**Kick-off: robotic lawn mower for gardens up to 800 m²**

Our dealers need a robotic mower for private owners who want the lawn kept short without attending to it. Plan for 20,000 a year. Factory cost must stay below €240 without the charging station.

**Work.** It keeps 800 m² cut within 12 working hours a day. One charge gives 1.5 h of mowing at a mean draw of 75 W, from a 25.9 V supply. It climbs a 30 % slope. The owner sets the cutting height without tools, from 35 mm or lower to 50 mm or higher, in repeatable steps.

**Size.** The station's roof leaves 450 mm of width and 270 mm of height. Length is at most 650 mm. One person carries it, so 12.5 kg at most.

**Neighbours.** It works inside our present boundary wire and docks nose first with our present station. This gives 29.4 V at 2 A through two sprung contacts, 74 mm apart and 135 mm above the ground. They reach up to 35 mm behind the mower's foremost point.

**Safety.** EN 50636-2-107 applies. The blade rests within 2 s of a stop command or a lift. The stop control works wherever it is pressed, with 30 N or less. The mower notices trees, walls and legs, and survives hitting a wall at mowing speed.

**Environment.** It stays outdoors all season in sun, rain and wet clippings; IP44. Blades and battery can be changed with ordinary hand tools.

**Making.** We assemble and test in house. Regular suppliers cover sheet metal, machining, castings, forgings, plastics, rubber, powder metal, springs, electronics and catalogue parts, so choose freely.

# The design

**What the lawn and the slope ask**

I start with energy. 75 W for 1.5 h is 113 Wh. Fourteen 18650 cells of 2.2 Ah as 7S2P would give 25.9 V × 4.4 Ah = 114 Wh, with no reserve for cold, ageing or a blade that draws more than I assume. So I take cells of 2.6 Ah, at a higher price: 25.9 V × 5.2 Ah = 135 Wh. At 2 A the charge takes 2.6 h plus its tail. Three runs of 1.8 h with two charges between them take 10.6 h plus tails, which fits into 12 h.

A 200 mm cut at 0.59 m/s sweeps 0.2 × 0.59 × 5,400 s = about 640 m² in a run of 1.5 h, or 1,900 m² a day. That is 2.4 times the lawn. A mower that wanders at random then reaches 1 − e^−2.4 = 91 % of it in a day and 99 % in two. A 250 mm cut would fit the 450 mm width, but it raises the blade's share of the 75 W by about a quarter for area I don't need.

For the slope I take 11 kg. A 30 % grade pulls with 31 N, and rolling in grass adds about 10 N at a coefficient of 0.1. With 200 mm wheels each side needs 41 N × 0.1 m / 2 = 2.1 N·m. A 45 mm planetary gearmotor with 100:1 gives 2.5 N·m at 56 rpm and 5 N·m at peak. Wheels of 250 mm would cross holes better and still fit under the roof, but they need 2.6 N·m, more than that motor's rating. I stay with 200 mm.

**Who steers**

Two driven wheels at the rear and two free casters in front let the mower turn on the spot with no steering motor. Four fixed driven wheels would grip better, but they drag sideways over the turf at every turn. The casters stand 320 mm ahead of the axle and trail by 25 mm. With the nose in front of them, the length comes to about 570 mm.

The cost aim decides the wheel motors: brushed, with a Hall encoder, instead of brushless ones with two more three-phase drivers. There is no brake; the bridges short the windings.

**Cutting with little energy**

A rigid steel bar of 200 × 40 × 2 weighs 126 g and holds about 21 J at 3,000 rpm. A razor of 35 × 18 × 0.6 weighs 2.5 g and holds 0.8 J, and it folds back on a stone. So I hang three razors on a moulded disc. Each pulls on its pivot with 0.0025 kg × 0.0825 m × (314/s)² = 20 N, which presses the glass-filled nylon round a 5 × 6 mm brass insert with under 4 MPa, of the 100 MPa or so that it stands when damp. A brushless motor of 80 W drives the disc directly.

Round the razors goes a guard with 60 teeth. They reach 4 mm below the blades and stand 4.5 mm outside the tips. Grass passes the gaps of about 8 mm; a 12 mm test finger doesn't. The tips stay 100 mm inside the mower's sides.

**Raising a spinning disc without tilting it**

A motor on a swinging arm of 150 mm would tilt by 5.7° for 15 mm of lift, and the disc would then cut 20 mm higher on one side. Parallel links avoid that, but they need many joints and a large bellows. A powered lift costs another motor and driver, and the cost aim rules it out.

I put the motor in a cup with a six-start thread of 60 mm lead. Half a turn moves the cut from 30 to 60 mm. The lead angle at the thread is about 12°, close to the friction angle of plastic on plastic, so the cup could creep. Two ball plungers in twelve grooves hold it, one step every 30° or 5 mm. They resist with 2 × 15 N × tan 39° × 44 mm = 1.1 N·m, while the blade motor's peak and the cup's weight make about 0.5 N·m.

The cup screws into six acetal segments inside a drum, and the drum is fixed over an O-ring to the chassis floor. The moving thread therefore lies outside the sealed space and needs no moving seal. The price is that damp can reach the cutter motor's room, so the motor must stand damp. Its specification doesn't ask for that yet, and must before release.

**One tray that carries everything**

The chassis holds two drives, drum, casters, battery, three boards and the cover's mounts. A folded steel tray would need a bracket for each of them and paint against wet grass. At 20,000 a year one moulding in PA6-GF30 is the cheaper way. Its walls are 3.5 mm and its floor 4 mm. It needs slides for the side bores and the rear switch hole.

The lid presses a 4 mm EPDM cord into a 3 mm gap, a quarter of squeeze, under fourteen screws. A membrane vent lets the air breathe.

**From gearbox to grass**

The gearbox shaft shouldn't carry the wheel alone. A stainless axle slips over it, a 3 mm spring pin drives it, and a 6801 bearing in a moulded housing supports it. The seat is bored after moulding. If the mower lands on one wheel at three times its weight, that is 320 N, 22.5 mm outside the bearing's middle: 7.2 N·m. On the 12 mm journal with its 8 mm bore this makes 53 MPa.

At 5 N·m the axle's flats press with about 60 MPa at their edges. Nylon would creep under that, so a sintered stainless hub is moulded into the wheel. The tread is TPE, moulded over the rim with two rows of 26 lugs.

**Feeling a tree, a lift and a hand**

Obstacles could be read from motor current, but the wheels can push with 2 × 5 N·m / 0.1 m = 100 N before they stall. A floating cover yields earlier. It stands on four rubber posts and moves 8 mm fore and aft and 6 mm sideways, at about 40 N by estimate. Magnets on two pegs tell three-axis Hall sensors the direction.

A wall at full speed is harder. About 9.3 kg of chassis carries ½ × 9.3 × 0.59² = 1.6 J. Two rubber buffers meet the nose after 3 mm and have the remaining 5 mm to stop it. At 70 N/mm each, the two together would take ½ × 140 × 5² = 1.75 J, but a skewed blow lands on one of them and would drive the pegs into their cups. So the buffers are polyurethane of 80 Shore A. At an estimated 160 N/mm one alone takes ½ × 160 × 5² = 2.0 J, with 800 N at the end.

The cover is ASA for the sun. A separate PP skirt takes the scuffs and comes off once the legs of four plugs are pinched from behind.

When the mower is lifted, the casters drop 10 mm and carry ring magnets away from their sensors. The stop control is a red bar of 100 × 40, hinged in front, with two springs that give 10 N at rest and 16 N when pressed. At its front edge the lever is 31 mm against the springs' 51 mm, so 26 N is needed there. Crossed ribs keep it stiff when one end is pressed. Two magnets and Hall switches form two channels: one drops the relay of all three motors, and the other brakes them, both without the processor. The tilt sensor trips both channels too.

**Leads and order of building**

The power leads run over the drive motors, and a clipped signal cable runs along the wall. The cutter's leads lie in a loose coil in the drum, so half a turn doesn't strain them. Two M12 plugs join cover and chassis.

Switch and buffers go into the tray first, then drives, drum and casters, then boards, battery and lid. The cover follows complete with console, stop bar and charging contacts, is plugged in, and is fastened from below. Wheels, guard and disc come last, so blades can be changed with nothing else removed. The battery sits behind four screws underneath.

**Check against the brief**

- 800 m² in 12 h: 1,900 m² swept on paper; to be tested.
- 1.5 h at 75 W from 25.9 V: to be tested. A new pack holds 135 Wh against 113 Wh, which leaves a fifth for cold, ageing or a blade that draws more than I assume.
- 30 % slope: met on torque, 2.1 of 2.5 N·m. Grip on wet grass is to be tested.
- Cutting height: met, 30 to 60 mm for the 35 to 50 mm asked, in 5 mm steps, without tools. The owner turns the guard from below, close to the razors, so he must switch off first. The switch is at the tail for that reason. Nothing makes him use it, and the casters don't drop when the tail is raised or the mower lies on its back. So the tilt sensor opens the motors' relay and brakes the blade, both without the processor, and only a start by hand closes the relay again. That sensor has to let the slope's 17° pass, so whether it trips before a hand reaches the razors is to be tested.
- Size: met, about 570 × 405 × 242 mm over skirt plugs and stop bar, of 650 × 450 × 270 mm. Mass: met, 11 kg by estimate, of 12.5 kg.
- Station: met for the contacts. The plates stand 28 mm behind the foremost point, within the contacts' reach of 35 mm, and cover both contact positions.
- Boundary wire: two coils on the board across the nose sense it; to be tested with our signal.
- EN 50636-2-107 and the 2 s blade stop: to be tested.
- Stop force: met on paper, 26 N at the front edge, which leaves 4 N for spring tolerance and friction.
- Noticing obstacles, and the wall at mowing speed: to be tested. On paper one buffer takes 2.0 J along its own axis, a quarter more than the blow. But the buffers stand 15° off the direction of travel, where one gives 8 × cos 15° − 3 = 4.7 mm and takes 1.8 J, and the wheels can add 100 N × 8 mm = 0.8 J. So one may not be enough, and mass and stiffness are estimates: a stiffer buffer, with bracket and nose to suit, has to be worked out before release. The present bracket must stand 800 N, which presses the two cheeks with 800 N / (2 × 3.2 mm × 29 mm) = 4 MPa. The nose must stand 320 × 3.2 = 1,020 N when a straight blow meets both, and about 1,200 N if the wheels push on. Whether the nose and the tray's wall behind the cheeks hold, only a wall can show.
- IP44 and a season outdoors: to be tested.
- Blades and battery with hand tools: met. A 2.5 mm hex key frees each razor, and a cross-head screwdriver the battery hatch.
- €240: not costed; prices of parts and moulds and our assembly time have to be added up before release. Brushed wheel motors, hand-set height and the one-piece tray serve it.

One more point stays open: the 100 mm from blade tip to side leaves an uncut strip along walls. Whether owners would trim it by hand is a question to the dealers, not yet answered.

Next steps:

1. Tip a running mower on the level and on a slope; release waits for this.
2. Work out the stiffer buffer with its bracket and nose, measure the stiffness of samples, and ram a wall with them straight and askew; release waits for this too.
3. Order sample packs and mow 1.5 h with them; release waits for this too.

design.py (build123d, millimetres) builds the pieces and their assembly, and ends with product, the parts list, where each made piece names the folder of its shop programs. Its other words: bodies: what moves as one, the first standing still; joins: how the copies of a body hold; joints: a tree, each at 0 in the pose drawn; holds_by: the pair that keeps a setting, or hand, or load; lifted: off the floor for this move; stops: copies that meet at the end of a range; followers: pushed along until they touch; rolls: how it runs on the floor; springs: their two ends; cables: drawn only; order: each copy with the way it comes from, and how far; show: about six seconds of the product at work; along: threaded on before the wire is fixed; flexes: a piece that bends as the hinge; bends: pressed aside as the other moves; yearly: how many are made in a year; spec: the ratings, loads, sizes and flows of such a product; turn: leaves its place by turning; drives: what moves each axis; tools: tool points with their payload. Part 1 of 3:

FILE: design.py
"""Robotic lawn mower. The nose points to -y; the origin lies on the ground under the middle of the rear axle."""

import functools
from itertools import accumulate
from math import asin, cos, hypot, pi, radians, sin, sqrt, tan

from build123d import *


SIDES = (1, -1)
STANDING, HANGING = (Align.CENTER, Align.CENTER, Align.MIN), (Align.CENTER, Align.CENTER, Align.MAX)

# Shell
WALL = 3.5
HALF_WIDTH, NOSE_Y, NOSE_R, CORNER_R = 200, -425, 380, 110
RIM_Z, RIM_SLOPE = 120, 3  # the rim's plane: its height over the axle, and its rise to the rear
LIP_INSET, LIP_H, LIP_R = 0.4, 9, 10
BODY_Z, BODY_INSET, BODY_LEAN = 85, 7.5, 4
CROWN_Z, CROWN_Y, CROWN_R = 235.5, -15, 1075
CAMBER, CAMBER_SPAN = 32.5, 280
FALL_Y, FALL_R, FALL_SPAN = -50, 385, 215  # behind the stop bar the top falls faster, but less so over the wheels
TAIL_Y, TAIL_HALF, TAIL_R = 146, 147, 45
ARCH_PROFILE = [(-48, 240), (-92, 177), (-119, 90)]  # (y, z) of the arch's front wall at the body's side
ARCH_SWEEP = 1.07  # that wall runs so far forward for each mm inward
ARCH_PLAN = [(90, -300), (201, -300), (201, 22), (130, 90), (90, 90)]
FLANK = ((172, -120, 177), (1, 0.035, 0.095))  # a point and the normal of each flat facet
FLANK_STEP = ((179, -262, 157), (0.9, 0.3, 0.32))
SHOULDER_PAD = ((158, -127, 197), (0.26, -0.114, 1))
BEVEL = [((58, -414, 165), (58, -420, 161)), ((82, -399, 162), (84, -404, 159)), ((105, -384, 162), (108, -397, 153)),
         ((130, -365, 164), (136, -386, 148)), ((150, -346, 167), (163, -366, 147)), ((163, -326, 170), (181, -338, 147)),
         ((168, -303, 174), (188, -304, 146)), ((168, -275, 177), (187, -275, 146)), ((166, -235, 182), (184, -235, 154)),
         ((162, -175, 190), (178, -175, 166)), ((156, -100, 200), (172, -100, 178))]  # upper and lower edge
RIDGE_X = 124
RIDGE_FACET = [(-135, 109, 10), (-170, 106, 8.5), (-250, 98, 5), (-320, 90, 2), (-390, 83, 1.5)]  # y, crease, fall at the edge
RIDGE_PLAN = [(70, -130), (70, -376), (91, -376), (130, -329), (130, -130)]
GROOVE = [((126, -120, 200), (133, -120, 199)), ((126, -295, 179), (133, -295, 178)), ((125, -326, 171.5), (133, -330, 170)),
          ((87, -373, 165), (95, -377, 163.5)), ((84, -412, 157), (93, -408, 157))]  # the floor's two edges
NOTCH = [((130, -309, 177), (130, -325, 173)), ((163, -283, 181), (163, -286, 180.5))]
ARCH_GROOVE_X, ARCH_GROOVE_DEPTH = (126.5, 140.5), 5.5
CHANNEL_X = 73.5
CHANNEL = [(-190, 95, -2.5), (-170, 93, 0.5), (-135, 89, 7), (-100, 86, 12.5), (-55, 85, 15), (0, 85, 15), (50, 85, 14), (100, 85, 12), (153, 85, 10)]  # y, outer edge, depth
PANEL = [(-347, 71, 2), (-300, 76, 1.5), (-250, 80, 0.7), (-195, 84, -0.6)]  # y, half width, depth
PANEL_R = 6
SLOT_W, SLOT_H, SLOT_Z, SLOT_BLEND = 139, 26, 135, 2
BLENDS = [  # the radius, and the middle of each edge on the left half
    (3, [(0, -416, 107), (172, -358, 110), (190, -276, 115)]),  # cove over the lip
    (3, [(0, -412, 162)]),  # nose
    (3, [(170, -356, 148), (188, -288, 145)]),  # bevel, below
    (5, [(165, -218, 185), (139, -358, 165)]),  # bevel, above
    (3, [(175, -193, 170)]),  # top of the flank
    (3, [(180, -245, 139)]),  # the flank's step
    (2, [(172, -102, 210)]),  # front of the arch
    (2, [(85, -10, 211), (74, -10, 213)]),  # the channel's floor
    (2, [(71, -9, 228), (94, -9, 225)]),  # the channel's rims
    (1.5, [(125, -2, 219), (145, -28, 218)]),  # rims of the arch's groove
    (1, [(124, -227, 195), (125, -310, 179), (105, -349, 173)]),  # ridge
    (1, [(137, -221, 192)]),  # shoulder pad
    (1, [(116, -355, 170)]),  # outer rim of the front groove
]

# Shell mounts
POSTS = [(148, -262), (-148, -262), (114, 80), (-114, 80)]
POST_D, POST_H, POST_PLATE, POST_STUD = 15, 30, 1.5, 10
BUMP, SIDE_BUMP = 8, 6
PEGS = [(0, -318, 117), (-29, 68, 124)]  # their tips, each with a magnet: over the sensor board and over the main board
PEG_D, PEG_MAGNET, GUSSET_Z, GUSSET_R, COLLAR_H = 20, 15, 156, 28, 6
BUFFER_ANGLE, BUFFER_Z, BUFFER_GAP = 15, 118, 3  # two rubber buffers take a blow on the nose before the pegs meet their cups
BUFFER_D, BUFFER_D2, BUFFER_H, BUFFER_STUD, BUFFER_L, BUFFER_PLATE, BRACKET_T = 20, 16.8, 20, 6, 18, 1.5, 4
BUFFER_R = NOSE_R - BODY_INSET - WALL - (BUFFER_Z - BODY_Z) * tan(radians(BODY_LEAN)) - BUFFER_GAP - BUFFER_H
ROOF_RIBS = [((-22, -385), (-22, -130)), ((22, -385), (22, -130)), ((-80, -290), (80, -290)), ((-80, -200), (80, -200))]

# Skirt; its sizes are measured from the rim's plane
SKIRT_H, SKIRT_WALL, SKIRT_R, SKIRT_RETURN, SKIRT_END = 40, 2.8, 10, 13, -118
PLUG_D, PLUG_SHANK, PLUG_HOLE, PLUG_GRIP, PLUG_DROP, PLUG_FRONT_X, PLUG_SIDE_Y = 18, 7, 7.2, 6.4, 19, 123, -131
TABS = [(0, -420, 50), (198, -250, 15), (-198, -250, 15)]  # plain tabs: x, y, half width

# Console
STOP_Y, STOP_W, STOP_L, STOP_PROUD = -84, 100, 40, 7.5
BEZEL_Y, BEZEL_L, BEZEL_HALF, BEZEL_Z, BEZEL_LEAN, BEZEL_BLEND = -83.5, 42, 74.4, 210, 9, 2
KEYPAD_Y, KEYPAD_W, KEYPAD_L = -17, 118, 62
WINDOW_Y, WINDOW_W, WINDOW_L, WINDOW_T = -32, 66, 26, 1.5
KEYS = [(x, y) for y in (-11, 3) for x in range(-34, 35, 17) if (x, y) != (-17, -11)]
KEY_D, KEY_SLEEVE, KEY_WEB, MAT_T, SWITCH_H, KEY_GAP = 10, 13.6, 7, 1.4, 2.5, 0.4
RAIN_PINS, RAIN_Z, RAIN_D = [(41, -39), (41, -27)], 234, 2.5

# The console's sealed box and the stop bar's hinge
CONSOLE_PLAN, CONSOLE_R, CONSOLE_WALL, CONSOLE_LAND = [(28, -84.5), (28, -53), (64.5, -53), (64.5, 18.5)], 6, 2.5, 4
TRAY_Z, CONSOLE_Z, CONSOLE_FLOOR = 195, 205.5, 221.5
SHELF_Z = CONSOLE_Z + CONSOLE_WALL
TRAY_SCREWS, SHELF_SCREWS = [(side * x, y) for side in SIDES for x, y in ((34, -58), (45, 24))], [(side * 58, -111) for side in SIDES]
TRAY_GROMMET = (24, -6)
HINGE_Y, HINGE_Z, HINGE_PIN, HINGE_PIN_L, STOP_ANGLE = -135, 217.5, 3, 12, 4.5  # the bar's middle sinks by 4
HINGE_PIN_HOLE, HINGE_EYE = HINGE_PIN - 0.1, HINGE_PIN + 0.2
ARM_X, ARM_T, LUG_T, ARM_PLAY = 48, 3, 3, 0.25
BEZEL_PLAY = 0.4  # more than the arms' play, so the hinge guides the bar and its ends run free
STOP_BOTTOM, STOP_WALL, STOP_RIB_Z, STOP_CROSSES, STOP_TAB_X, STOP_TAB_L = 214, 2.5, 228, 4, 43, 6
STOP_BAY = (STOP_W - 6) / STOP_CROSSES
SPRINGS, SPRING_D, SPRING_WIRE = [(side * 1.5 * STOP_BAY, STOP_Y) for side in SIDES], 10, 0.8
STOP_MAGNET, STOP_MAGNET_AT, STOP_SENSOR_X = (10, 5), (28, -72, 220.5), 21  # diameter and length; the middle of its inner face

# Charging holder
HOLDER_W, HOLDER_H, HOLDER_Z, HOLDER_BACK, HOLDER_WALL, RIB_W = 143, 33, 137.5, -396, 2.2, 12
CONTACT_X, CONTACT_Z, CONTACT_T = (7, 66), (127, 153), 0.6
CONTACT_HOLES, CONTACT_SCREW_Z = (18, 50), 149
HOLDER_SCREWS, HOLDER_EAR_Z = [(side * 34, -385) for side in SIDES], 140

# Tub and lid
TUB_PLAN = [(92, -348), (92, -296), (130.6, -244), (130.6, 42), (91, 62), (91, 110)]
TUB_WALL, TUB_FLOOR, TUB_R, TUB_BOTTOM, FLOOR_Z, FLANGE_Z, LIP_Z = 3.5, 4, 12, 58, 96, 136, 140
FLOOR_TOP, TUB_STEP, TUB_GATE = FLOOR_Z + TUB_FLOOR, (-58, -44), (20, -30)
LID_Z, LID_T, SEAL_D, GROMMET_WALL = 143, 4, 4, 3
LID_SCREWS = [(side * x, y) for side in SIDES for x, y in ((55, -356), (118, -275), (138.6, -195), (138.6, -120), (138.6, -45), (116, 58.5), (45.5, 118))]
DOME_D, DOME_Z = 140, 191
HOOD_AT, HOOD_W, HOOD_L, HOOD_Z = (49, 68), 66, 36, 156  # room for the leads of the main board's two tall plugs to bend
MINI_FIT_H, XT30_H = 24, 21  # mated, those plugs of switch and battery stand so high over the board, and their leads run straight in them
LID_SOCKETS, VENT_AT = [(62, -110), (50, -285)], (-64, 89)  # for the console's and the charging contacts' plugs; the vent lies over the buzzer
SOCKET_D, SOCKET_TAIL, PLUG_H, PLUG_L = 16, 9, 26, 28  # M12 connectors to IEC 61076-2-101
SWITCH_X, SWITCH_Z, SWITCH_D = 65, 117.5, 20  # in the rear wall
GRIP_HALF, GRIP_Y, GRIP_Z = LID_SCREWS[6][0], 133, 108
BAY_Y, BAY_W, BAY_L, BAY_Z = 67, 174, 77, 101
BAY_ROOF = BAY_Z + GROMMET_WALL
PACK, HATCH_Z, HATCH_T, UPSTAND_H, GASKET_T, GASKET_ROOM = (134, 69, 39), 56.6, 3.8, 22, 2, 1.4  # lands and spacers leave each foam gasket 70% of its thickness
HATCH_SCREWS, BAY_GROMMET = [(side * 77.5, BAY_Y + way * 27) for side in SIDES for way in SIDES], (75, 58)
HATCH_BOSS, HATCH_SPIGOT, BATTERY_PLUG_AT = 10.5, 6, (78, 76, 69)
CLIPS, CLIP_Z = [(-111, -205), (-111, -68), (98, -135)], 122
GUARD_X, GUARD_Y = 126, (-238, -52)

# Drive wheels
WHEEL_D, WHEEL_W, TRACK, AXLE_Z = 200, 43, 350, 100
RIM_R, TREAD_R, LUGS, CAP_D = 80, 85.5, 26, 39
# Drive units; lengths are measured outward from the gearbox's face
DRIVE_X, GEAR_D, GEAR_L, CAN_L, ENCODER_L = 131, 45, 46, 56, 11
CRADLES = (40, 75, 105)  # ribs of the tub under each motor
GEAR_PILOT, GEAR_PCD, SHAFT_D, SHAFT_FLAT, SHAFT_L = 25, 35, 8, 7, 22
HOUSING_W, HOUSING_T, HOUSING_BOLT = 64, 4.5, 25
HOUSING_LAND, HOUSING_SPACER = 48, 6.6
BEARING_AT, BEARING_D, BEARING_W, JOURNAL_D, SEAL_OD = 19, 21, 5, 12, 19  # bearing 6801
AXLE_START, COLLAR_D, COLLAR_END, SHOULDER_D = 4, 18, 16, 14.5
CROSS_PIN_D, CROSS_PIN_L, CROSS_PIN_AT, SHOULDER_END = 3, 16, 11, BEARING_AT - 0.5  # the pin drives and locates the axle, which floats in its bearing
SEAT_AT, SEAT_D, SEAT_FLATS, SEAT_END, AXLE_END = 35, 10, 8.4, 51.5, 64
HUB_Z, HUB_FLATS, HUB_FLANGE_D, HUB_FLANGE_T = (DRIVE_X + SEAT_AT - TRACK / 2, 8), 16, 23, 2.5

# Cutter and height unit; heights are those of a 45 mm cut
CUTTER_Y, CUT_Z, CUT_D, HEIGHT_TRAVEL = -170, 45, 200, 15
THREAD_LEAD, STARTS, DETENTS = 60, 6, 12
CUP_R, CUP_Z, CUP_TOP, CUP_WALL, CUP_PLAY, CUP_DRAFT = 44, 70, 128, 3, 0.4, 0.6
LUG_TIP, LUG_ROOT, LUG_ANGLE, FLANK_ANGLE = 46.1, 4.6, 30, 20
LUG_Z = FLOOR_TOP + HEIGHT_TRAVEL + THREAD_LEAD * LUG_ANGLE / 720 + LUG_ROOT / 2 - CUP_PLAY * tan(radians(FLANK_ANGLE))
INSERT_R, INSERT_ANGLE, DRUM_STEP = 48.2, 52, CUP_TOP + HEIGHT_TRAVEL
INSERT_TOP = DRUM_STEP - 0.6  # room for the stub of the gate, so that the drum seats on its O-ring
DRUM_TOP, DRUM_FLANGE_R, DRUM_FLANGE_T, DRUM_SCREW_R, DRUM_RING = 168, 69, 4, 63, 108
PLUNGER_Z = LUG_Z - THREAD_LEAD / STARTS  # midway between the paths of two lugs
PLUNGER_D, PLUNGER_L, PLUNGER_BALL, PLUNGER_STROKE, DETENT_DEPTH = 5, 11, 3, 0.9, 0.45
PLUNGER_SEAT, GUIDE_Z = CUP_R + 0.2 + PLUNGER_L, 86
MOTOR_D, MOTOR_L, MOTOR_PILOT, MOTOR_PCD, SHIELD_SCREW_R = 57, 56, 22, 38, 35
SHIELD_R, SHIELD_Z, SHIELD_T = 111, 56, 3.8
TEETH, TOOTH_W, TOOTH_L, TOOTH_Z = 60, 3.4, 6, CUT_Z - 4  # the comb reaches below the razors; grass passes its gaps of 8, a finger doesn't
POINTER_R, TICK_L = 116, (2.5, 7)  # the ticks grow with the height of cut
DISC_R, DISC_Z, DISC_CENTRE_Z, DISC_T, DISC_SCREW_R = 84, 46.2, 52, 3, 12.5
HUB_D, HUB_SPIGOT, HUB_BOSS, HUB_LEVELS, SPINDLE_D = 36, 14, 16, (52.2, 55, 60, 66), 12
RAZOR_L, RAZOR_W, RAZOR_T, RAZOR_EYE, RAZOR_HOLE, RAZOR_BEVEL = 35, 18, 0.6, 9, 6.2, 20
RAZOR_R = CUT_D / 2 - RAZOR_L + RAZOR_EYE

# Casters
CASTERS, TRAIL, CASTER_D, CASTER_DROP = [(side * 110, -320) for side in SIDES], 25, 80, 10
STEM_D, STEM_Z, STEM_L, CROWN_TOP, FORK_HALF = 7.95, 82, 84, 91, 16.5
BRACKET_Z, LIFT_MAGNET_BORE, LIFT_MAGNET_Z = (111, 151), 15, 107  # on the ground the magnet stands level with its sensor
NECK_D = LIFT_MAGNET_BORE - 0.3  # the brittle ring slips over the fork's neck, with room for epoxy
STEM_GROOVE, NECK_TOP = BRACKET_Z[1] + 1 + CASTER_DROP - STEM_Z, BRACKET_Z[0] - 1
PIN_D, PIN_L, PIN_GROOVE = 5.95, 36, 32.5
STEM_SEAT, BUSH_SEAT = 7.9, 10.04  # the stem is knurled where it sits in the fork
CASTER_HUB, ROLLER_BEARING, ROLLER_PRESS, SPACER_L = 20.4, (6, 19, 6), 0.1, 2.5  # bearing 626, sealed on both sides

# Grommets. Each is moulded onto its leads, whose plugs pass its hole; x, y and diameter of each lead
GROMMET_HOLE, CABLE_BORE, BATTERY_BORES = 20, [(0, 0, 4)], [(-4, 0, 2.4), (0, 0, 2.4), (4, 0, 2)]
BLADE_BORES = [(-2.2, 0, 1.8), (0, -2.2, 1.8), (2.2, 0, 1.8), (0, 2, 2.4)]

# Pilot holes of the thread-forming screws 3.5 and 2.9
PILOT, SMALL_PILOT = 2.7, 2.25

# Boards: the origin on the underside, the outline, the screw holes and the sockets
BOARD_T = 1.6
BOARDS = {
    "main": dict(at=(-15, 64, 113), outline=[(-70, -34), (82, -34), (82, 8), (68, 8), (68, 40), (-66, 40), (-70, 36)], holes=[(-57.5, -30), (-57.5, 35), (62, 35), (77, -29)],
                 sockets=dict(battery=(58, 2), pack=(75, 3), switch=(42, 4), charge=(76, -10), left=(7, -27), right=(-29, -27), cutter=(-47, -26),
                              left_encoder=(-4, -27), right_encoder=(-17, -27), cutter_signal=(-64, -14), sensor=(-64, 6), console=(30, -27))),
    "cutter": dict(at=(-99, -130, 106), outline=[(-22, -40), (22, -40), (22, 40), (-22, 40)], holes=[(x, y) for x in (-17, 17) for y in (-35, 35)],
                   sockets=dict(power=(0, 35), signal=(-17, 20), phases=(0, -33), halls=(17.5, 8))),
    "sensor": dict(at=(0, -324, 106), outline=[(-86, -13), (-80, -19), (80, -19), (86, -13), (86, 19), (-86, 19)], holes=[(x, y) for x in (-52, 52) for y in (-13, 13)],
                   sockets=dict(main=(-32, 13))),
    "display": dict(at=(0, 0, 215), outline=[(-57, 12), (-57, -48), (-23.2, -48), (-23.2, -77), (23.2, -77), (23.2, -48), (57, -48), (57, 12)],
                    holes=[(x, y) for x in (-51, 51) for y in (-36, 2)], sockets=dict(main=(-22, TRAY_GROMMET[1]))),
}


# ---------------------------------------------------------------- shapes that many pieces use

def outline(points, z=0):
    """A flat face through (x, y) points, which looks up."""
    face = Face(Wire.make_polygon([(x, y, z) for x, y in points]))
    return face if face.normal_at().Z > 0 else -face


def rounded_box(at, width, length, radius, z=0):
    """A rectangle with round corners about the point at."""
    face = outline([(at[0] + i * width / 2, at[1] + j * length / 2) for i, j in ((-1, -1), (1, -1), (1, 1), (-1, 1))], z)
    return face.fillet_2d(radius, face.vertices()) if radius else face


def drafted(face, height, draft):
    """The face drawn out along z by height; it narrows by the draft angle as it goes."""
    prism = Solid.extrude(face, (0, 0, height))
    if not draft:
        return prism
    walls = [wall for wall in prism.faces() if abs(wall.normal_at().Z) < 0.5]
    return prism.draft(walls, Plane(face.center(), z_dir=(0, 0, height)), draft)


def cone(at, d, z0, z1, draft=1):
    """A pin of diameter d at z0 that narrows by the draft angle toward z1."""
    plane, r = Plane((*at[:2], z0), z_dir=(0, 0, 1 if z1 > z0 else -1)), d / 2
    return Solid.make_cone(r, r - abs(z1 - z0) * tan(radians(draft)), abs(z1 - z0), plane) if draft else Solid.make_cylinder(r, abs(z1 - z0), plane)


def pilot_hole(at, d, mouth, floor):
    """A cored hole for a thread-forming screw; it has the diameter d at half the screw's grip."""
    return cone(at, d + 0.1, mouth, floor, 0.6)


def boss(at, d, end, root, hole):
    """A screw boss: d across at its free end, growing toward its root, and cored from the end down to the wall."""
    return cone(at, d, end, root, -0.7) - pilot_hole(at, hole, end, root + (1.5 if end > root else -1.5))


def revolved(profile):
    """(r, z) points turned about z."""
    return Solid.revolve(Face(Wire.make_polygon([(r, 0, z) for r, z in profile])), 360, Axis.Z)


def bar_plan(a, b, thick, z):
    a, b = Vector(*a), Vector(*b)
    side = (b - a).normalized().cross(Vector(0, 0, thick / 2))
    return outline([(p.X, p.Y) for p in (a + side, a - side, b - side, b + side)], z)


def rib(a, b, thick, root, tip):
    """A drafted rib from a to b, which is thick at the height root and ends at tip."""
    return drafted(bar_plan(a, b, thick, root), tip - root, 0.6)


def ring_of(radius, count, start=0):
    return [(radius * cos(radians(start + 360 * k / count)), radius * sin(radians(start + 360 * k / count))) for k in range(count)]


def beyond(point, normal, back=0, size=900):
    """All that lies outside a plane, which is first moved back along its normal."""
    return Solid.make_box(2 * size, 2 * size, size).moved(Location(Plane(point, z_dir=normal)) * Pos(-size, -size, -back))


def span(x0, x1, y0, y1, z0, z1):
    return Solid.make_box(x1 - x0, y1 - y0, z1 - z0).moved(Pos(x0, y0, z0))


def both_sides(*shapes):
    return [*shapes, *(shape.mirror(Plane.YZ) for shape in shapes)]


def edges_near(shape, points):
    """The edges whose middles lie nearest to the points and to their mirror images."""
    edges = shape.edges()
    return [min(edges, key=lambda edge: (edge @ 0.5 - Vector(side * x, y, z)).length) for x, y, z in points for side in (SIDES if x else (1,))]


def flowing(sections):
    """A solid through four-cornered sections: a spline runs through each corner, and ruled faces join the splines."""
    middles = [sum(corners, Vector()) / 4 for corners in sections]
    run = [0, *accumulate((b - a).length for a, b in zip(middles, middles[1:]))]
    rails = [Edge.make_spline(list(points), parameters=run) for points in zip(*sections)]
    walls = [Face.make_surface_from_curves(a, b) for a, b in zip(rails, rails[1:] + rails[:1])]
    return Solid(Shell(walls + [Face(Wire.make_polygon(sections[k])) for k in (0, -1)])).fix()


def trough(stations, grow, leans, ruled=True, height=22):
    """A groove's room. Each station gives the two edges of its floor; the walls lean out by the two angles."""
    middles = [(Vector(a) + Vector(b)) / 2 for a, b in stations]
    sections = []
    for k, (a, b) in enumerate(stations):
        a, b, up = Vector(a), Vector(b), Vector(0, 0, 1)
        across = Vector(b.X - a.X, b.Y - a.Y).normalized()
        run = middles[min(k + 1, len(stations) - 1)] - middles[max(k - 1, 0)]
        sink = up * (grow * run.length / hypot(run.X, run.Y))
        a = a - sink - across * (grow * tan(radians(45 - leans[0] / 2)))
        b = b - sink + across * (grow * tan(radians(45 - leans[1] / 2)))
        sections.append([a, b, b + (up + across * tan(radians(leans[1]))) * height, a + (up - across * tan(radians(leans[0]))) * height])
    return Solid.make_loft([Wire.make_polygon(corners) for corners in sections], True) if ruled else flowing(sections)


# ---------------------------------------------------------------- shell

RIM = Location((0, 0, RIM_Z), (RIM_SLOPE, 0, 0))
NOSE_ANGLE = asin((HALF_WIDTH - CORNER_R) / (NOSE_R - CORNER_R))
CORNER_X, CORNER_Y = HALF_WIDTH - CORNER_R, NOSE_Y + NOSE_R - (NOSE_R - CORNER_R) * cos(NOSE_ANGLE)


def deck(x, y):
    """The height of the crowned top."""
    fall = max(y - FALL_Y, 0) ** 2 / (2 * FALL_R) * (1 - (x / FALL_SPAN) ** 4)
    return CROWN_Z - (y - CROWN_Y) ** 2 / (2 * CROWN_R) - CAMBER / 2 * (1 - cos(pi * x / CAMBER_SPAN)) - fall


@functools.cache
def under_deck(depth):
    """All that lies deeper than depth under the crowned top."""
    def point(x, y):
        normal = Vector(deck(x - 0.5, y) - deck(x + 0.5, y), deck(x, y - 0.5) - deck(x, y + 0.5), 1).normalized()
        return Vector(x, y, deck(x, y)) - normal * depth
    top = Face.make_surface_from_array_of_points([[point(x, y) for y in range(-440, 161, 20)] for x in range(-240, 241, 30)], tol=0.02, min_deg=3, max_deg=5)
    return Solid.extrude(top, (0, 0, -260))


def nose_plan(inset, rear, z=0):
    """The plan of nose and flanks, from the nose back to y = rear."""
    r = CORNER_R - inset
    corner = lambda side, a: (side * (CORNER_X + r * sin(a)), CORNER_Y - r * cos(a), z)
    edges = [Edge.make_three_point_arc(corner(-1, NOSE_ANGLE), (0, NOSE_Y + inset, z), corner(1, NOSE_ANGLE))]
    for side in SIDES:
        edges.append(Edge.make_three_point_arc(corner(side, NOSE_ANGLE), corner(side, 1), corner(side, pi / 2)))
        edges.append(Edge.make_line(corner(side, pi / 2), (side * (HALF_WIDTH - inset), rear, z)))
    edges.append(Edge.make_line((inset - HALF_WIDTH, rear, z), (HALF_WIDTH - inset, rear, z)))
    return Face(Wire(edges))


def bevel_cutter(depth):
    """What the bevel takes off the shoulder, from the nose to the arch."""
    sections = []
    for upper, lower in BEVEL:
        upper, lower = Vector(upper), Vector(lower)
        down = (lower - upper).normalized()
        out = down.cross(Vector(-down.Y, down.X)).normalized()
        a, b = upper - down * 9 - out * depth, lower + down * 9 - out * depth
        sections.append([a, b, b + out * 28, a + out * 28])
    return flowing(sections)


def facet_cutter(depth):
    """What the sloping facet takes off the ridge."""
    sections = []
    for y, crease, fall in RIDGE_FACET:
        a, b = Vector(crease, y, deck(crease, y)), Vector(RIDGE_X, y, deck(RIDGE_X, y) - fall)
        down, up = (b - a).normalized(), Vector(0, 0, 1)
        sink = up * (1.03 * depth / down.X)
        a, b = a - down * 10 - sink, b + down * 12 - sink
        sections.append([a, b, b + up * 35, a + up * 20])
    return flowing(sections) & drafted(outline(RIDGE_PLAN, 140), 120, 0)


def panel_cutter(depth):
    """The sunken middle panel, which fades out toward the console."""
    wires = []
    for k, (y, half, sunk) in enumerate(PANEL):
        y, half = y - depth * 0.3 * (k == 0), half + depth * 0.3
        floor = [Vector(x, y, deck(x, y) - sunk - 1.04 * depth) for x in (-half, 0, half)]
        rim = Wire.make_polygon([floor[2], floor[2] + (9, 0, 12), floor[0] + (-9, 0, 12), floor[0]], close=False)
        wires.append(Wire([Edge.make_three_point_arc(*floor), *rim.edges()]))
    cutter = Solid.make_loft(wires)
    return cutter.fillet(PANEL_R + depth, edges_near(cutter, [(PANEL[0][1] + 4, PANEL[0][0], deck(PANEL[0][1], PANEL[0][0]) + 4 - depth)]))


def arch_block(depth):
    """One wheel arch. Its room is open at the side and behind."""
    profile = [Vector(HALF_WIDTH + 20, y + 20 * ARCH_SWEEP + 1.55 * depth, z) for y, z in ARCH_PROFILE]
    back = Wire.make_polygon([profile[2], (profile[2].X, 300, profile[2].Z), (profile[0].X, 300, profile[0].Z), profile[0]], close=False)
    swept = Solid.extrude(Face(Wire([Edge.make_three_point_arc(*profile), *back.edges()])), Vector(-1, -ARCH_SWEEP, 0) * 140)
    return swept & drafted(outline([(x + depth, y + depth) for x, y in ARCH_PLAN], BODY_Z), 160, 1)


def lip_body(depth, below=12):
    """The rounded lip over the skirt, with the ledge along the flanks."""
    lip = drafted(nose_plan(LIP_INSET + depth, -103, -below), below + LIP_H - depth, 0)
    return lip.fillet(LIP_R - depth, [e for e in lip.edges().group_by(Axis.Z)[-1] if e.center().Y < -104]).moved(RIM)


@functools.cache
def shell_body(depth):
    """The shell as one solid (depth 0), or the room inside it (depth = the wall). Both run on below the rim."""
    front = drafted(nose_plan(BODY_INSET + depth, -85, BODY_Z), 160, BODY_LEAN)
    flank = beyond(*FLANK, depth) & beyond(*FLANK_STEP, depth)
    pad = beyond(*SHOULDER_PAD, depth) & span(130, 230, -318, -80, 100, 260)
    for cutter in (flank, bevel_cutter(depth), trough(GROOVE, depth, (15, 40)), pad, facet_cutter(depth), trough(NOTCH, depth, (25, 62), height=12)):
        front = front.cut(*both_sides(cutter))
    tail = outline([(depth - TAIL_HALF, -110), (TAIL_HALF - depth, -110), (TAIL_HALF - depth, TAIL_Y - depth), (depth - TAIL_HALF, TAIL_Y - depth)], BODY_Z + 10)
    tail = drafted(tail.fillet_2d(TAIL_R - depth, tail.vertices().group_by(Axis.Y)[-1]), 148, 2)
    body = front.fuse(tail, *both_sides(arch_block(depth))).fuse(lip_body(depth)) & under_deck(depth)
    channel = [((CHANNEL_X, y, deck(CHANNEL_X, y) - sunk), (x, y, deck(x, y) - sunk)) for y, x, sunk in CHANNEL]
    groove = [tuple((x, y, deck(x, y) - ARCH_GROOVE_DEPTH) for x in ARCH_GROOVE_X) for y in (-165, -115, -65, -15, 25, 60, 95, 125, 153)]
    body = body.cut(*both_sides(trough(channel, depth, (9, 32), False, 24), trough(groove, depth, (15, 45), False, 14)))
    return body.cut(panel_cutter(depth)).solid()


def below_rim():
    return beyond((0, 0, 0), (0, 0, -1)).moved(RIM)


def plug_planes():
    """Where the four plugs sit on the skirt, in the skirt's frame; each normal points outward."""
    front = asin(PLUG_FRONT_X / NOSE_R)
    places = [((side * PLUG_FRONT_X, NOSE_Y + NOSE_R * (1 - cos(front))), (side * sin(front), -cos(front))) for side in SIDES]
    places += [((side * HALF_WIDTH, PLUG_SIDE_Y), (side, 0)) for side in SIDES]
    return [Plane((*at, -PLUG_DROP), x_dir=(0, 0, 1), z_dir=(*out, 0)).offset(-0.25) for at, out in places]


def plug_pins():
    """The holes for the plugs."""
    return [Solid.make_cylinder(PLUG_HOLE / 2, 14, plane.offset(-9)) for plane in plug_planes()]


def shell_windows():
    """The openings for the stop bar with its bezel, and for the keypad."""
    return [drafted(rounded_box((0, BEZEL_Y), 2 * BEZEL_HALF + 0.8, BEZEL_L + 0.8, 1, 205), 36, 0.7),
            drafted(rounded_box((0, KEYPAD_Y), KEYPAD_W + 1, KEYPAD_L + 1, 4.5, 216), 25, 1)]


def charging_slot(front=-430, grow=0):
    face = rounded_box((0, SLOT_Z), SLOT_W + 2 * grow, SLOT_H + 2 * grow, SLOT_H / 2 + grow - 0.1, 398)
    return drafted(face, -front - 398, -1).moved(Rot(90, 0, 0))


@functools.cache
def shell_outside():
    """The shell's body with its blended edges and the charging slot."""
    with BuildPart() as body:
        add(shell_body(0))
        for radius, points in BLENDS:
            fillet(edges_near(body.part, points), radius)
        add(charging_slot(), mode=Mode.SUBTRACT)
        fillet([e for e in body.edges() if abs((e @ 0.5).X) < SLOT_W / 2 + 1 and abs((e @ 0.5).Z - SLOT_Z) < SLOT_H / 2 + 1 and max((e @ 0).Y, (e @ 1).Y) < HOLDER_BACK - 5], SLOT_BLEND)
    return body.part.solid()


@functools.cache
def shell_fittings():
    """The bosses, the pegs with their gussets, the roof's ribs and the skirt's tabs, which hang inside the shell."""
    def roof(x, y):
        point, normal = SHOULDER_PAD
        pad = point[2] - normal[0] * (abs(x) - point[0]) - normal[1] * (y - point[1])
        return (min(deck(x, y), pad) if abs(x) > RIDGE_X and y < point[1] else deck(x, y)) - WALL / 2

    parts = []
    for at in POSTS:
        z = FLANGE_Z + POST_H
        parts.append((boss(at, 10, z, roof(*at), 4.6) & under_deck(WALL / 3)) - cone(at, 5, z, z + 7, 0))
    parts += [boss(at, 7, SHELF_Z, roof(*at), SMALL_PILOT) for at in TRAY_SCREWS + SHELF_SCREWS]
    parts += [boss(at, 7.5, HOLDER_EAR_Z + 3, roof(*at), PILOT) for at in HOLDER_SCREWS]
    for x, y, tip in PEGS:
        top = roof(x, y) + 14
        cross = rib((x - GUSSET_R, y), (x + GUSSET_R, y), 2.6, top, GUSSET_Z).fuse(rib((x, y - GUSSET_R), (x, y + GUSSET_R), 2.6, top, GUSSET_Z))
        cross &= revolved([(0, GUSSET_Z + 1), (PEG_D / 2 + 1.5, GUSSET_Z + 1), (GUSSET_R - 0.8, top - 20), (GUSSET_R - 0.4, top - 1), (0, top - 1)]).moved(Pos(x, y))
        peg = cone((x, y), PEG_D, tip, top, -0.5).fuse(cross) - cone((x, y), PEG_MAGNET - 0.8, tip, top, 0.5) - cone((x, y), PEG_MAGNET + 0.1, tip, tip + 3, 0)
        parts.append(peg & under_deck(WALL - 0.2))
    ribs = [rib(a, b, 2.6, 230, 150) for a, b in ROOF_RIBS]
    parts.append((ribs[0].fuse(*ribs[1:]) & under_deck(WALL - 0.4)) - under_deck(13))
    band = drafted(nose_plan(SKIRT_WALL - 0.05, -110, 8), -36, 1) - drafted(nose_plan(5.6, -100, -29), 38, 3.5)
    band = band.moved(RIM) & lip_body(WALL / 2, 40)
    tabs = TABS + [(plane.origin.X, plane.origin.Y, 9) for plane in plug_planes()]
    for x, y, half in tabs:
        size = (60, 2 * half + 2) if abs(x) > CORNER_X + CORNER_R / 2 else (2 * half + 6, 60)
        parts.append(band & drafted(rounded_box((x, y), *size, 0, 125), -60, 1))
    return parts


def make_shell():
    with BuildPart() as shell:
        add(shell_outside())
        add([below_rim(), shell_body(WALL)], mode=Mode.SUBTRACT)
        add(shell_windows(), mode=Mode.SUBTRACT)
        add(shell_fittings())
        add([pin.moved(RIM) for pin in plug_pins()], mode=Mode.SUBTRACT)
    return shell.part


def skirt_body(depth, rear):
    """The skirt as one solid, or the room inside it."""
    body = drafted(nose_plan(depth, rear), depth - SKIRT_H, 1)
    return body.fillet(SKIRT_R - depth, [e for e in body.edges().group_by(Axis.Z)[0] if e.center().Y < rear - 5])


def make_skirt(drilled=True):
    with BuildPart() as skirt:
        add(skirt_body(0, SKIRT_END))
        add(skirt_body(SKIRT_WALL, SKIRT_END + 10), mode=Mode.SUBTRACT)
        with BuildSketch(Plane.XY.offset(-SKIRT_H)):
            add(nose_plan(SKIRT_RETURN, SKIRT_END + 10))
        extrude(amount=5, dir=(0, 0, 1), mode=Mode.SUBTRACT)
        if drilled:
            add(plug_pins(), mode=Mode.SUBTRACT)
    return skirt.part


def make_skirt_plug():
    r, head = PLUG_SHANK / 2, PLUG_D / 2
    with BuildPart() as plug:
        with BuildSketch(Plane.XZ):
            with BuildLine():
                Polyline((0, -PLUG_GRIP - 4), (r - 0.8, -PLUG_GRIP - 4), (r + 0.6, -PLUG_GRIP - 0.6), (r + 0.6, -PLUG_GRIP), (r, -PLUG_GRIP), (r, 0), (head, 0.15), (head, 1.1))
                RadiusArc((head, 1.1), (0, 2.6), -28)
                Line((0, 2.6), (0, -PLUG_GRIP - 4))
            make_face()
        revolve(axis=Axis.Z)
        with BuildSketch(Plane.XY.offset(-PLUG_GRIP)):  # the barbs run out toward the slit, where they can't give way
            Circle(head)
            Ellipse(r + 0.7, r, mode=Mode.SUBTRACT)
        extrude(amount=-4, mode=Mode.SUBTRACT)
        with BuildSketch(Plane.XZ):  # the slit that lets the barbs close
            Polygon((-1.1, -0.3), (-1.4, -12), (1.4, -12), (1.1, -0.3), align=None)
        extrude(amount=6, both=True, taper=-1, mode=Mode.SUBTRACT)
    return plug.part


# ---------------------------------------------------------------- console and charging holder, which ride with the shell

DISPLAY_TOP = BOARDS["display"]["at"][2] + BOARD_T
MAT_TOP, TRAY_TOP = DISPLAY_TOP + MAT_T, CONSOLE_Z - GASKET_ROOM
RAIL_X = ARM_X + (ARM_T + LUG_T) / 2 + ARM_PLAY
PRESSED = Pos(0, HINGE_Y, HINGE_Z) * Rot(-STOP_ANGLE, 0, 0) * Pos(0, -HINGE_Y, -HINGE_Z)


def console_corners(inset):
    """The corners of the sealed box, moved inward: x, y and the corner's radius."""
    moves = ((1, -1), (1, 1), (1, -1), (-1, -1))
    half = [(x - inset, y + way * inset, CONSOLE_R + hollow * inset) for (x, y), (way, hollow) in zip(CONSOLE_PLAN, moves)]
    return half + [(-x, y, radius) for x, y, radius in reversed(half)]


def console_plan(inset, z):
    face = outline([corner[:2] for corner in console_corners(inset)], z)
    for x, y, radius in console_corners(inset):
        face = face.fillet_2d(radius, [face.vertices().sort_by_distance((x, y, z))[0]])
    return face


def console_ears(z):
    """The four ears by which frame and tray hang from the shell."""
    return [drafted(rounded_box((x - 1.5 * x / abs(x) * (y < 0), y + (1.5 if y < 0 else -1.5)), 12, 13, 2, z), CONSOLE_WALL, 0) for x, y in TRAY_SCREWS]


def bezel_block(wall):
    """One end of the bezel (wall 0), or its hollow, which is open below."""
    outer = lambda z: BEZEL_HALF - wall - (z - BEZEL_Z) * tan(radians(BEZEL_LEAN))
    section = outline([(STOP_W / 2 + BEZEL_PLAY + wall, CONSOLE_Z), (outer(CONSOLE_Z), CONSOLE_Z), (outer(240), 240), (STOP_W / 2 + BEZEL_PLAY + 0.4 + wall, 240)])
    block = drafted(section, 60, 0).moved(Location((0, BEZEL_Y + 30, 0), (90, 0, 0)))
    block = (block & drafted(rounded_box((0, BEZEL_Y), 200, BEZEL_L - 2 * wall, 0, CONSOLE_Z), 35, 0.7) & under_deck(wall)).solid()
    return block if wall else block.fillet(BEZEL_BLEND, [block.faces().sort_by(Axis.Z)[-1].edges().sort_by(Axis.X)[-1]])


def console_room():
    """The hollows under the console frame."""
    keypad = drafted(rounded_box((0, KEYPAD_Y), KEYPAD_W - 5, KEYPAD_L - 5, 2, 216), 25, 1) & under_deck(WALL)
    return [drafted(console_plan(CONSOLE_LAND, CONSOLE_Z), CONSOLE_FLOOR - CONSOLE_WALL - CONSOLE_Z, 1), keypad, *both_sides(bezel_block(CONSOLE_WALL))]


def hinge_pins(d, start=ARM_X - HINGE_PIN_L / 2, length=HINGE_PIN_L):
    return both_sides(Solid.make_cylinder(d / 2, length, Plane((start, HINGE_Y, HINGE_Z), z_dir=(1, 0, 0))))


def make_console_frame():
    keypad = drafted(rounded_box((0, KEYPAD_Y), KEYPAD_W + 0.3, KEYPAD_L + 0.3, 4.2, CONSOLE_FLOOR - 1), 20, 1)
    lug_x, nose, (ear_x, ear_y) = 2 * ARM_X - RAIL_X, HINGE_Y - 5, SHELF_SCREWS[0]
    shelf = [(lug_x - 3, STOP_Y - 8), (lug_x - 3, nose - 1), (RAIL_X + 3, nose - 1), (ear_x + 5, ear_y - 5), (ear_x + 5, CONSOLE_PLAN[1][1] + 4)]
    with BuildPart() as frame:
        with BuildSketch(Plane.XY.offset(CONSOLE_Z)):
            add(console_plan(0, 0))
            Polygon(*shelf, *[(-x, y) for x, y in reversed(shelf)], align=None)
        extrude(amount=CONSOLE_WALL)
        add(drafted(console_plan(CONSOLE_LAND - CONSOLE_WALL, CONSOLE_Z), CONSOLE_FLOOR - CONSOLE_Z, 1))
        add([keypad & under_deck(0), *both_sides(bezel_block(0)), *console_ears(CONSOLE_Z)])
        # On each side a rail and a lug carry the hinge, and a wedge takes the bar's lower edge when it is pressed
        walls = [(lug_x, nose, HINGE_Y + 10), (RAIL_X, nose, BEZEL_Y - BEZEL_L / 2 + 1.5), (RAIL_X + 1, BEZEL_Y + BEZEL_L / 2 - 1.5, CONSOLE_PLAN[1][1] + 3)]
        wedge = span(ARM_X - 1.5, RAIL_X, STOP_Y - 12, STOP_Y + STOP_L / 2, CONSOLE_Z - 5, STOP_BOTTOM).moved(PRESSED) & span(0, STOP_W, HINGE_Y, 0, SHELF_Z - 1, STOP_BOTTOM)
        add(both_sides(wedge, *(rib((x, y0), (x, y1), LUG_T, SHELF_Z, CONSOLE_FLOOR - 0.5) for x, y0, y1 in walls)))
        add([cone(at, SPRING_D - 2 * SPRING_WIRE - 0.4, SHELF_Z, SHELF_Z + 4, 3) for at in SPRINGS])
        add(console_room(), mode=Mode.SUBTRACT)
        add([boss(at, 6.5, DISPLAY_TOP, deck(*at) - 1.5, SMALL_PILOT) for at in BOARDS["display"]["holes"]])
        add([cone(at, KEY_SLEEVE, MAT_TOP, deck(*at) - 2, -0.5) for at in KEYS])  # the mat is glued to these sleeves, so no rain passes the keys
        add([rib((x, y + 4), (x, y + 10), 7, deck(x, y) - 2.5, MAT_TOP) for x, y in KEYS if y < 0])
        add([cone(at, 5.6, RAIN_Z, 226, 0) for at in RAIN_PINS])
        add(drafted(rounded_box((0, WINDOW_Y), WINDOW_W, WINDOW_L, 3, 228), 10, 0) - under_deck(WINDOW_T), mode=Mode.SUBTRACT)
        with BuildSketch(Plane.XY.offset(224)):
            with Locations((0, WINDOW_Y)):
                RectangleRounded(WINDOW_W - 6, WINDOW_L - 6, 2)
            with Locations(*RAIN_PINS):
                Circle(RAIN_D / 2 + 0.05)
        extrude(amount=14, mode=Mode.SUBTRACT)
        add([cone(at, KEY_D + 1.2, MAT_TOP, CROWN_Z + 1, 0.7) for at in KEYS], mode=Mode.SUBTRACT)
        add([cone(at, 3.2, CONSOLE_Z, SHELF_Z, 0) for at in TRAY_SCREWS + SHELF_SCREWS], mode=Mode.SUBTRACT)
        add([*hinge_pins(HINGE_PIN_HOLE), *(cone(at, 4.4, SHELF_Z + 4, CONSOLE_Z) for at in SPRINGS)], mode=Mode.SUBTRACT)
    return frame.part


def make_console_tray():
    with BuildPart() as tray:
        add(drafted(console_plan(0, TRAY_TOP), TRAY_Z - TRAY_TOP, 1))
        add([*console_ears(TRAY_TOP - CONSOLE_WALL), *(cone(at, 6, TRAY_TOP, CONSOLE_Z) for at in TRAY_SCREWS)])
        add(drafted(console_plan(CONSOLE_LAND - 0.4, TRAY_TOP), TRAY_Z + GROMMET_WALL - TRAY_TOP, 1), mode=Mode.SUBTRACT)
        add([cone(at, 3.2, CONSOLE_Z, TRAY_TOP - CONSOLE_WALL, 0) for at in TRAY_SCREWS], mode=Mode.SUBTRACT)
        add(cone(TRAY_GROMMET, GROMMET_HOLE, TRAY_Z, TRAY_Z + GROMMET_WALL, 0), mode=Mode.SUBTRACT)
    return tray.part


CONSOLE_GASKET = (0.2, CONSOLE_LAND - 0.5)  # its two edges, inward from the box's outline


def make_console_gasket():
    with BuildPart() as gasket:
        with BuildSketch():
            add(console_plan(CONSOLE_GASKET[0], 0))
            add(console_plan(CONSOLE_GASKET[1], 0), mode=Mode.SUBTRACT)
        extrude(amount=GASKET_T)
    return gasket.part


def stop_bar_body(depth):
    """The bar as one solid (depth 0), or the room inside it."""
    return drafted(rounded_box((0, STOP_Y), STOP_W - 2 * depth, STOP_L - 2 * depth, 4 - depth, STOP_BOTTOM), 32, 1) & under_deck(depth - STOP_PROUD)


def stop_bar_notch():
    """The gap in the bar's rear wall, which straddles the sealed box."""
    half, rear = STOP_MAGNET_AT[0] - 1, STOP_Y + STOP_L / 2
    return drafted(rounded_box((0, rear - 2), 2 * half, 6, 0, STOP_BOTTOM), STOP_RIB_Z - STOP_BOTTOM, 0.6)


def make_stop_bar():
    (d, length), (x, y, z), front, rear = STOP_MAGNET, STOP_MAGNET_AT, STOP_Y - STOP_L / 2, STOP_Y + STOP_L / 2
    top, eye, reach, roof = CROWN_Z + STOP_PROUD, HINGE_Z - STOP_BOTTOM, STOP_L / 2 - 1.5, under_deck(STOP_WALL / 2 - STOP_PROUD)
    with BuildPart() as arm:
        with BuildSketch(Plane.YZ):
            Polygon((HINGE_Y, STOP_BOTTOM), (front + 6, STOP_BOTTOM), (front + 6, STOP_BOTTOM + 10), (HINGE_Y, HINGE_Z + eye), (HINGE_Y - eye + 0.3, HINGE_Z + eye - 1.5), (HINGE_Y - eye, STOP_BOTTOM), align=None)
        extrude(amount=STOP_W)
        add(rib((ARM_X, HINGE_Y - 5), (ARM_X, front + 6), ARM_T, STOP_BOTTOM, top), mode=Mode.INTERSECT)
    with BuildPart() as bar:
        add(stop_bar_body(0))
        fillet(bar.faces().sort_by(Axis.Z)[-1].edges(), 2)
        # Two arms reach forward to the hinge, and two tabs rest under the shell
        add(both_sides(arm.part, rib((STOP_TAB_X, rear - 1.5), (STOP_TAB_X, rear + STOP_TAB_L), STOP_WALL, STOP_BOTTOM, top) & under_deck(WALL)))
        add([stop_bar_body(STOP_WALL), stop_bar_notch()], mode=Mode.SUBTRACT)
        # Crossed ribs keep the bar from twisting when one end is pressed; the springs sit on the outer crosses
        middles = [(k - (STOP_CROSSES - 1) / 2) * STOP_BAY for k in range(STOP_CROSSES)]
        ribs = [rib((at - STOP_BAY / 2, STOP_Y - way * reach), (at + STOP_BAY / 2, STOP_Y + way * reach), 1.6, top, STOP_RIB_Z) for at in middles for way in SIDES]
        add([web & roof for web in ribs])
        spigot = Vector(STOP_BAY / 2, reach).normalized() * (SPRING_D / 2 - SPRING_WIRE - 0.3)
        add([rib((u - spigot.X, v - way * spigot.Y), (u + spigot.X, v + way * spigot.Y), 1.2, STOP_RIB_Z, STOP_RIB_Z - 3.5) for u, v in SPRINGS for way in SIDES])
        # A slot for each magnet, cored on up to the roof
        middle = (x + length / 2, y)
        carrier = drafted(rounded_box(middle, length + 2.6, d + 2.8, 0.8, STOP_BOTTOM), top - STOP_BOTTOM, -0.5) & roof
        slot = drafted(rounded_box(middle, length + 0.15, d + 0.15, 0, STOP_BOTTOM), z - STOP_BOTTOM, 0.5)
        seat = Solid.make_cylinder(d / 2 + 0.02, length + 0.04, Plane((x - 0.02, y, z), z_dir=(1, 0, 0)))
        coring = drafted(rounded_box(middle, length, d - 4, 0, z), top - z, 0.5) & under_deck(STOP_WALL - STOP_PROUD)
        add(both_sides(carrier))
        add([*both_sides(slot, seat, coring), *hinge_pins(HINGE_EYE)], mode=Mode.SUBTRACT)
    return bar.part


def make_window():
    with BuildPart() as window:
        with BuildSketch(Plane.XY.offset(228)):
            with Locations((0, WINDOW_Y)):
                RectangleRounded(WINDOW_W - 0.3, WINDOW_L - 0.3, 3)
        extrude(amount=10)
        add(under_deck(0), mode=Mode.INTERSECT)
        add(under_deck(WINDOW_T), mode=Mode.SUBTRACT)
    return window.part


def make_key_mat():
    with BuildPart() as mat:
        with BuildSketch(Plane.XY.offset(DISPLAY_TOP)):
            with Locations((0, -4)):
                RectangleRounded(84, 28.4, 3)
        extrude(amount=MAT_T)
        for at in KEYS:
            key = cone(at, KEY_D + 0.6, MAT_TOP, deck(*at) + 1)
            add(key.fillet(1, key.edges().group_by(Axis.Z)[-1]))
        add([cone(at, KEY_D - 1, DISPLAY_TOP, DISPLAY_TOP + KEY_WEB) for at in KEYS], mode=Mode.SUBTRACT)  # room for the switches, inside a web that gives
        add([cone(at, 3, DISPLAY_TOP + SWITCH_H + KEY_GAP, DISPLAY_TOP + KEY_WEB + 0.5, -8) for at in KEYS])  # the pips that press them
    return mat.part


def make_rain_pin():
    length = RAIN_Z - DISPLAY_TOP + BOARD_T + 1.4
    with BuildPart() as pin:
        Cylinder(RAIN_D / 2, length, align=HANGING)
        Cylinder(2.5, 1.2, align=STANDING)
        fillet(pin.edges().group_by(Axis.Z)[-1], 0.4)
        chamfer(pin.edges().group_by(Axis.Z)[0], 0.3)
    return pin.part


FORWARD = Location((0, HOLDER_BACK, 0), (90, 0, 0))  # the holder's back wall: x across, y up, z toward the nose


def holder_pocket():
    return drafted(rounded_box((0, HOLDER_Z), HOLDER_W - 1, HOLDER_H - 1, 12), 30, -1).moved(FORWARD)


def make_charging_holder():
    with BuildPart() as holder:
        add(drafted(rounded_box((0, HOLDER_Z), HOLDER_W - 1 + 2 * HOLDER_WALL, HOLDER_H - 1 + 2 * HOLDER_WALL, 14, -HOLDER_WALL), 30, -1).moved(FORWARD))
        add(drafted(nose_plan(BODY_INSET + WALL + 0.3, -250, BODY_Z), 100, BODY_LEAN), mode=Mode.INTERSECT)
        add(holder_pocket(), mode=Mode.SUBTRACT)
        add(drafted(rounded_box((0, HOLDER_Z), RIB_W + 0.6, HOLDER_H + 2.4, 0), 13, 1.5).moved(FORWARD))
        add(drafted(rounded_box((0, HOLDER_Z), RIB_W - 3.6, HOLDER_H - 1, 1, -HOLDER_WALL), 13, 1.5).moved(FORWARD), mode=Mode.SUBTRACT)
        for x, y in HOLDER_SCREWS:
            add(drafted(rounded_box((x, HOLDER_EAR_Z + 1.5), 13, 3.2, 0, -1), -16, 0.6).moved(FORWARD))
            add(cone((x, y), 3.8, HOLDER_EAR_Z - 1, HOLDER_EAR_Z + 4, 0), mode=Mode.SUBTRACT)
            add(drafted(outline([(x - 1.9, y), (x + 1.9, y), (x + 2.1, y + 8), (x - 2.1, y + 8)], HOLDER_EAR_Z - 1), 5, 0), mode=Mode.SUBTRACT)
        with BuildSketch(Plane(FORWARD)):
            with Locations(*[(side * x, CONTACT_SCREW_Z) for side in SIDES for x in CONTACT_HOLES]):
                Circle(1.6)
        extrude(amount=-HOLDER_WALL, mode=Mode.SUBTRACT)
    return holder.part


def contact_corners():
    """The contact's outline about its first screw hole: x, y and the corner's radius."""
    (x0, x1), (y0, y1) = [x - CONTACT_HOLES[0] for x in CONTACT_X], [z - CONTACT_SCREW_Z for z in CONTACT_Z]
    return [(x0, y0, 1.5), (x1, y0, 10), (x1, y1, 10), (x0, y1, 1.5)]


def make_charging_contact():
    with BuildPart() as contact:
        with BuildSketch() as plate:
            Polygon(*[corner[:2] for corner in contact_corners()], align=None)
            for x, y, radius in contact_corners():
                fillet(plate.vertices().sort_by_distance((x, y, 0))[0], radius)
            with Locations(*[(x - CONTACT_HOLES[0], 0) for x in CONTACT_HOLES]):
                Circle(1.6, mode=Mode.SUBTRACT)
        extrude(amount=CONTACT_T)
    return contact.part

# ---------------------------------------------------------------- chassis

CUTTER_AT = (0, CUTTER_Y)
DRUM_HOLES = ring_of(DRUM_SCREW_R, 6, 30)
DRUM_SCREWS = [(x, y + CUTTER_Y) for x, y in DRUM_HOLES]
DRIVE_BOLTS = [(i * HOUSING_BOLT, j * HOUSING_BOLT) for i in SIDES for j in SIDES]
NUT_SEAT_X = TUB_PLAN[2][0] - TUB_WALL


def board_holes(name):
    x, y, _ = BOARDS[name]["at"]
    return [(x + u, y + v) for u, v in BOARDS[name]["holes"]]


def tub_plan(out, z):
    """The tub's outline at its flange, moved outward by out."""
    face = outline(TUB_PLAN + [(-x, y) for x, y in reversed(TUB_PLAN)], z)
    wire = face.fillet_2d(TUB_R, face.vertices()).outer_wire()
    return Face(wire.offset_2d(out) if out else wire)


def under_floor(depth):
    """The open space in front, where the cutter and the casters work."""
    shift = 0.7 * depth
    side = outline([(-400, 40), (-400, FLOOR_Z + depth), (TUB_STEP[0] + shift, FLOOR_Z + depth), (TUB_STEP[1] + shift + 0.37 * (18 + depth), 40)])
    return drafted(side, 400, 0).moved(Location(Plane.YZ.offset(-200)))


def tub_room():
    """The hollow of the tub."""
    room = drafted(tub_plan(0.1 - TUB_WALL, FLANGE_Z + 6), TUB_BOTTOM + TUB_FLOOR - FLANGE_Z - 6, 1)
    bay = drafted(rounded_box((0, BAY_Y + 20), BAY_W + 6, BAY_L + 46, 11, TUB_BOTTOM), BAY_ROOF - TUB_BOTTOM, 0.7)
    return room.cut(under_floor(TUB_FLOOR), bay)


def nut_seat(z):
    """How far from the middle the flat seat of a drive unit's nut stands."""
    return NUT_SEAT_X - (FLANGE_Z - z + 6) * tan(radians(1))


def drive_bores(side):
    """The holes for a drive unit and its four bolts."""
    across = lambda y, z, d: Solid.make_cylinder(d / 2, 10, Plane((side * (NUT_SEAT_X - 3), y, AXLE_Z + z), x_dir=(0, side, 0), z_dir=(side, 0, 0)))
    return [across(0, 0, GEAR_D + 0.6), *(across(y, z, 4.4) for y, z in DRIVE_BOLTS)]


REAR_Y = TUB_PLAN[-1][1]
BRACKET = Pos(0, NOSE_Y + NOSE_R) * Rot(0, 0, BUFFER_ANGLE) * Pos(0, -BUFFER_R)  # a buffer's seat; the buffer points to -y


def switch_bore(length=10):
    return Solid.make_cylinder(SWITCH_D / 2 + 0.1, length, Plane((SWITCH_X, REAR_Y - 6, SWITCH_Z), z_dir=(0, 1, 0)))


def buffer_notches():
    """A buffer's stud drops into each of these from above."""
    return both_sides(drafted(rounded_box((0, BRACKET_T / 2), 6.8, BRACKET_T + 2, 0, FLANGE_Z), BUFFER_Z - 3 - FLANGE_Z, 0.8).moved(BRACKET))
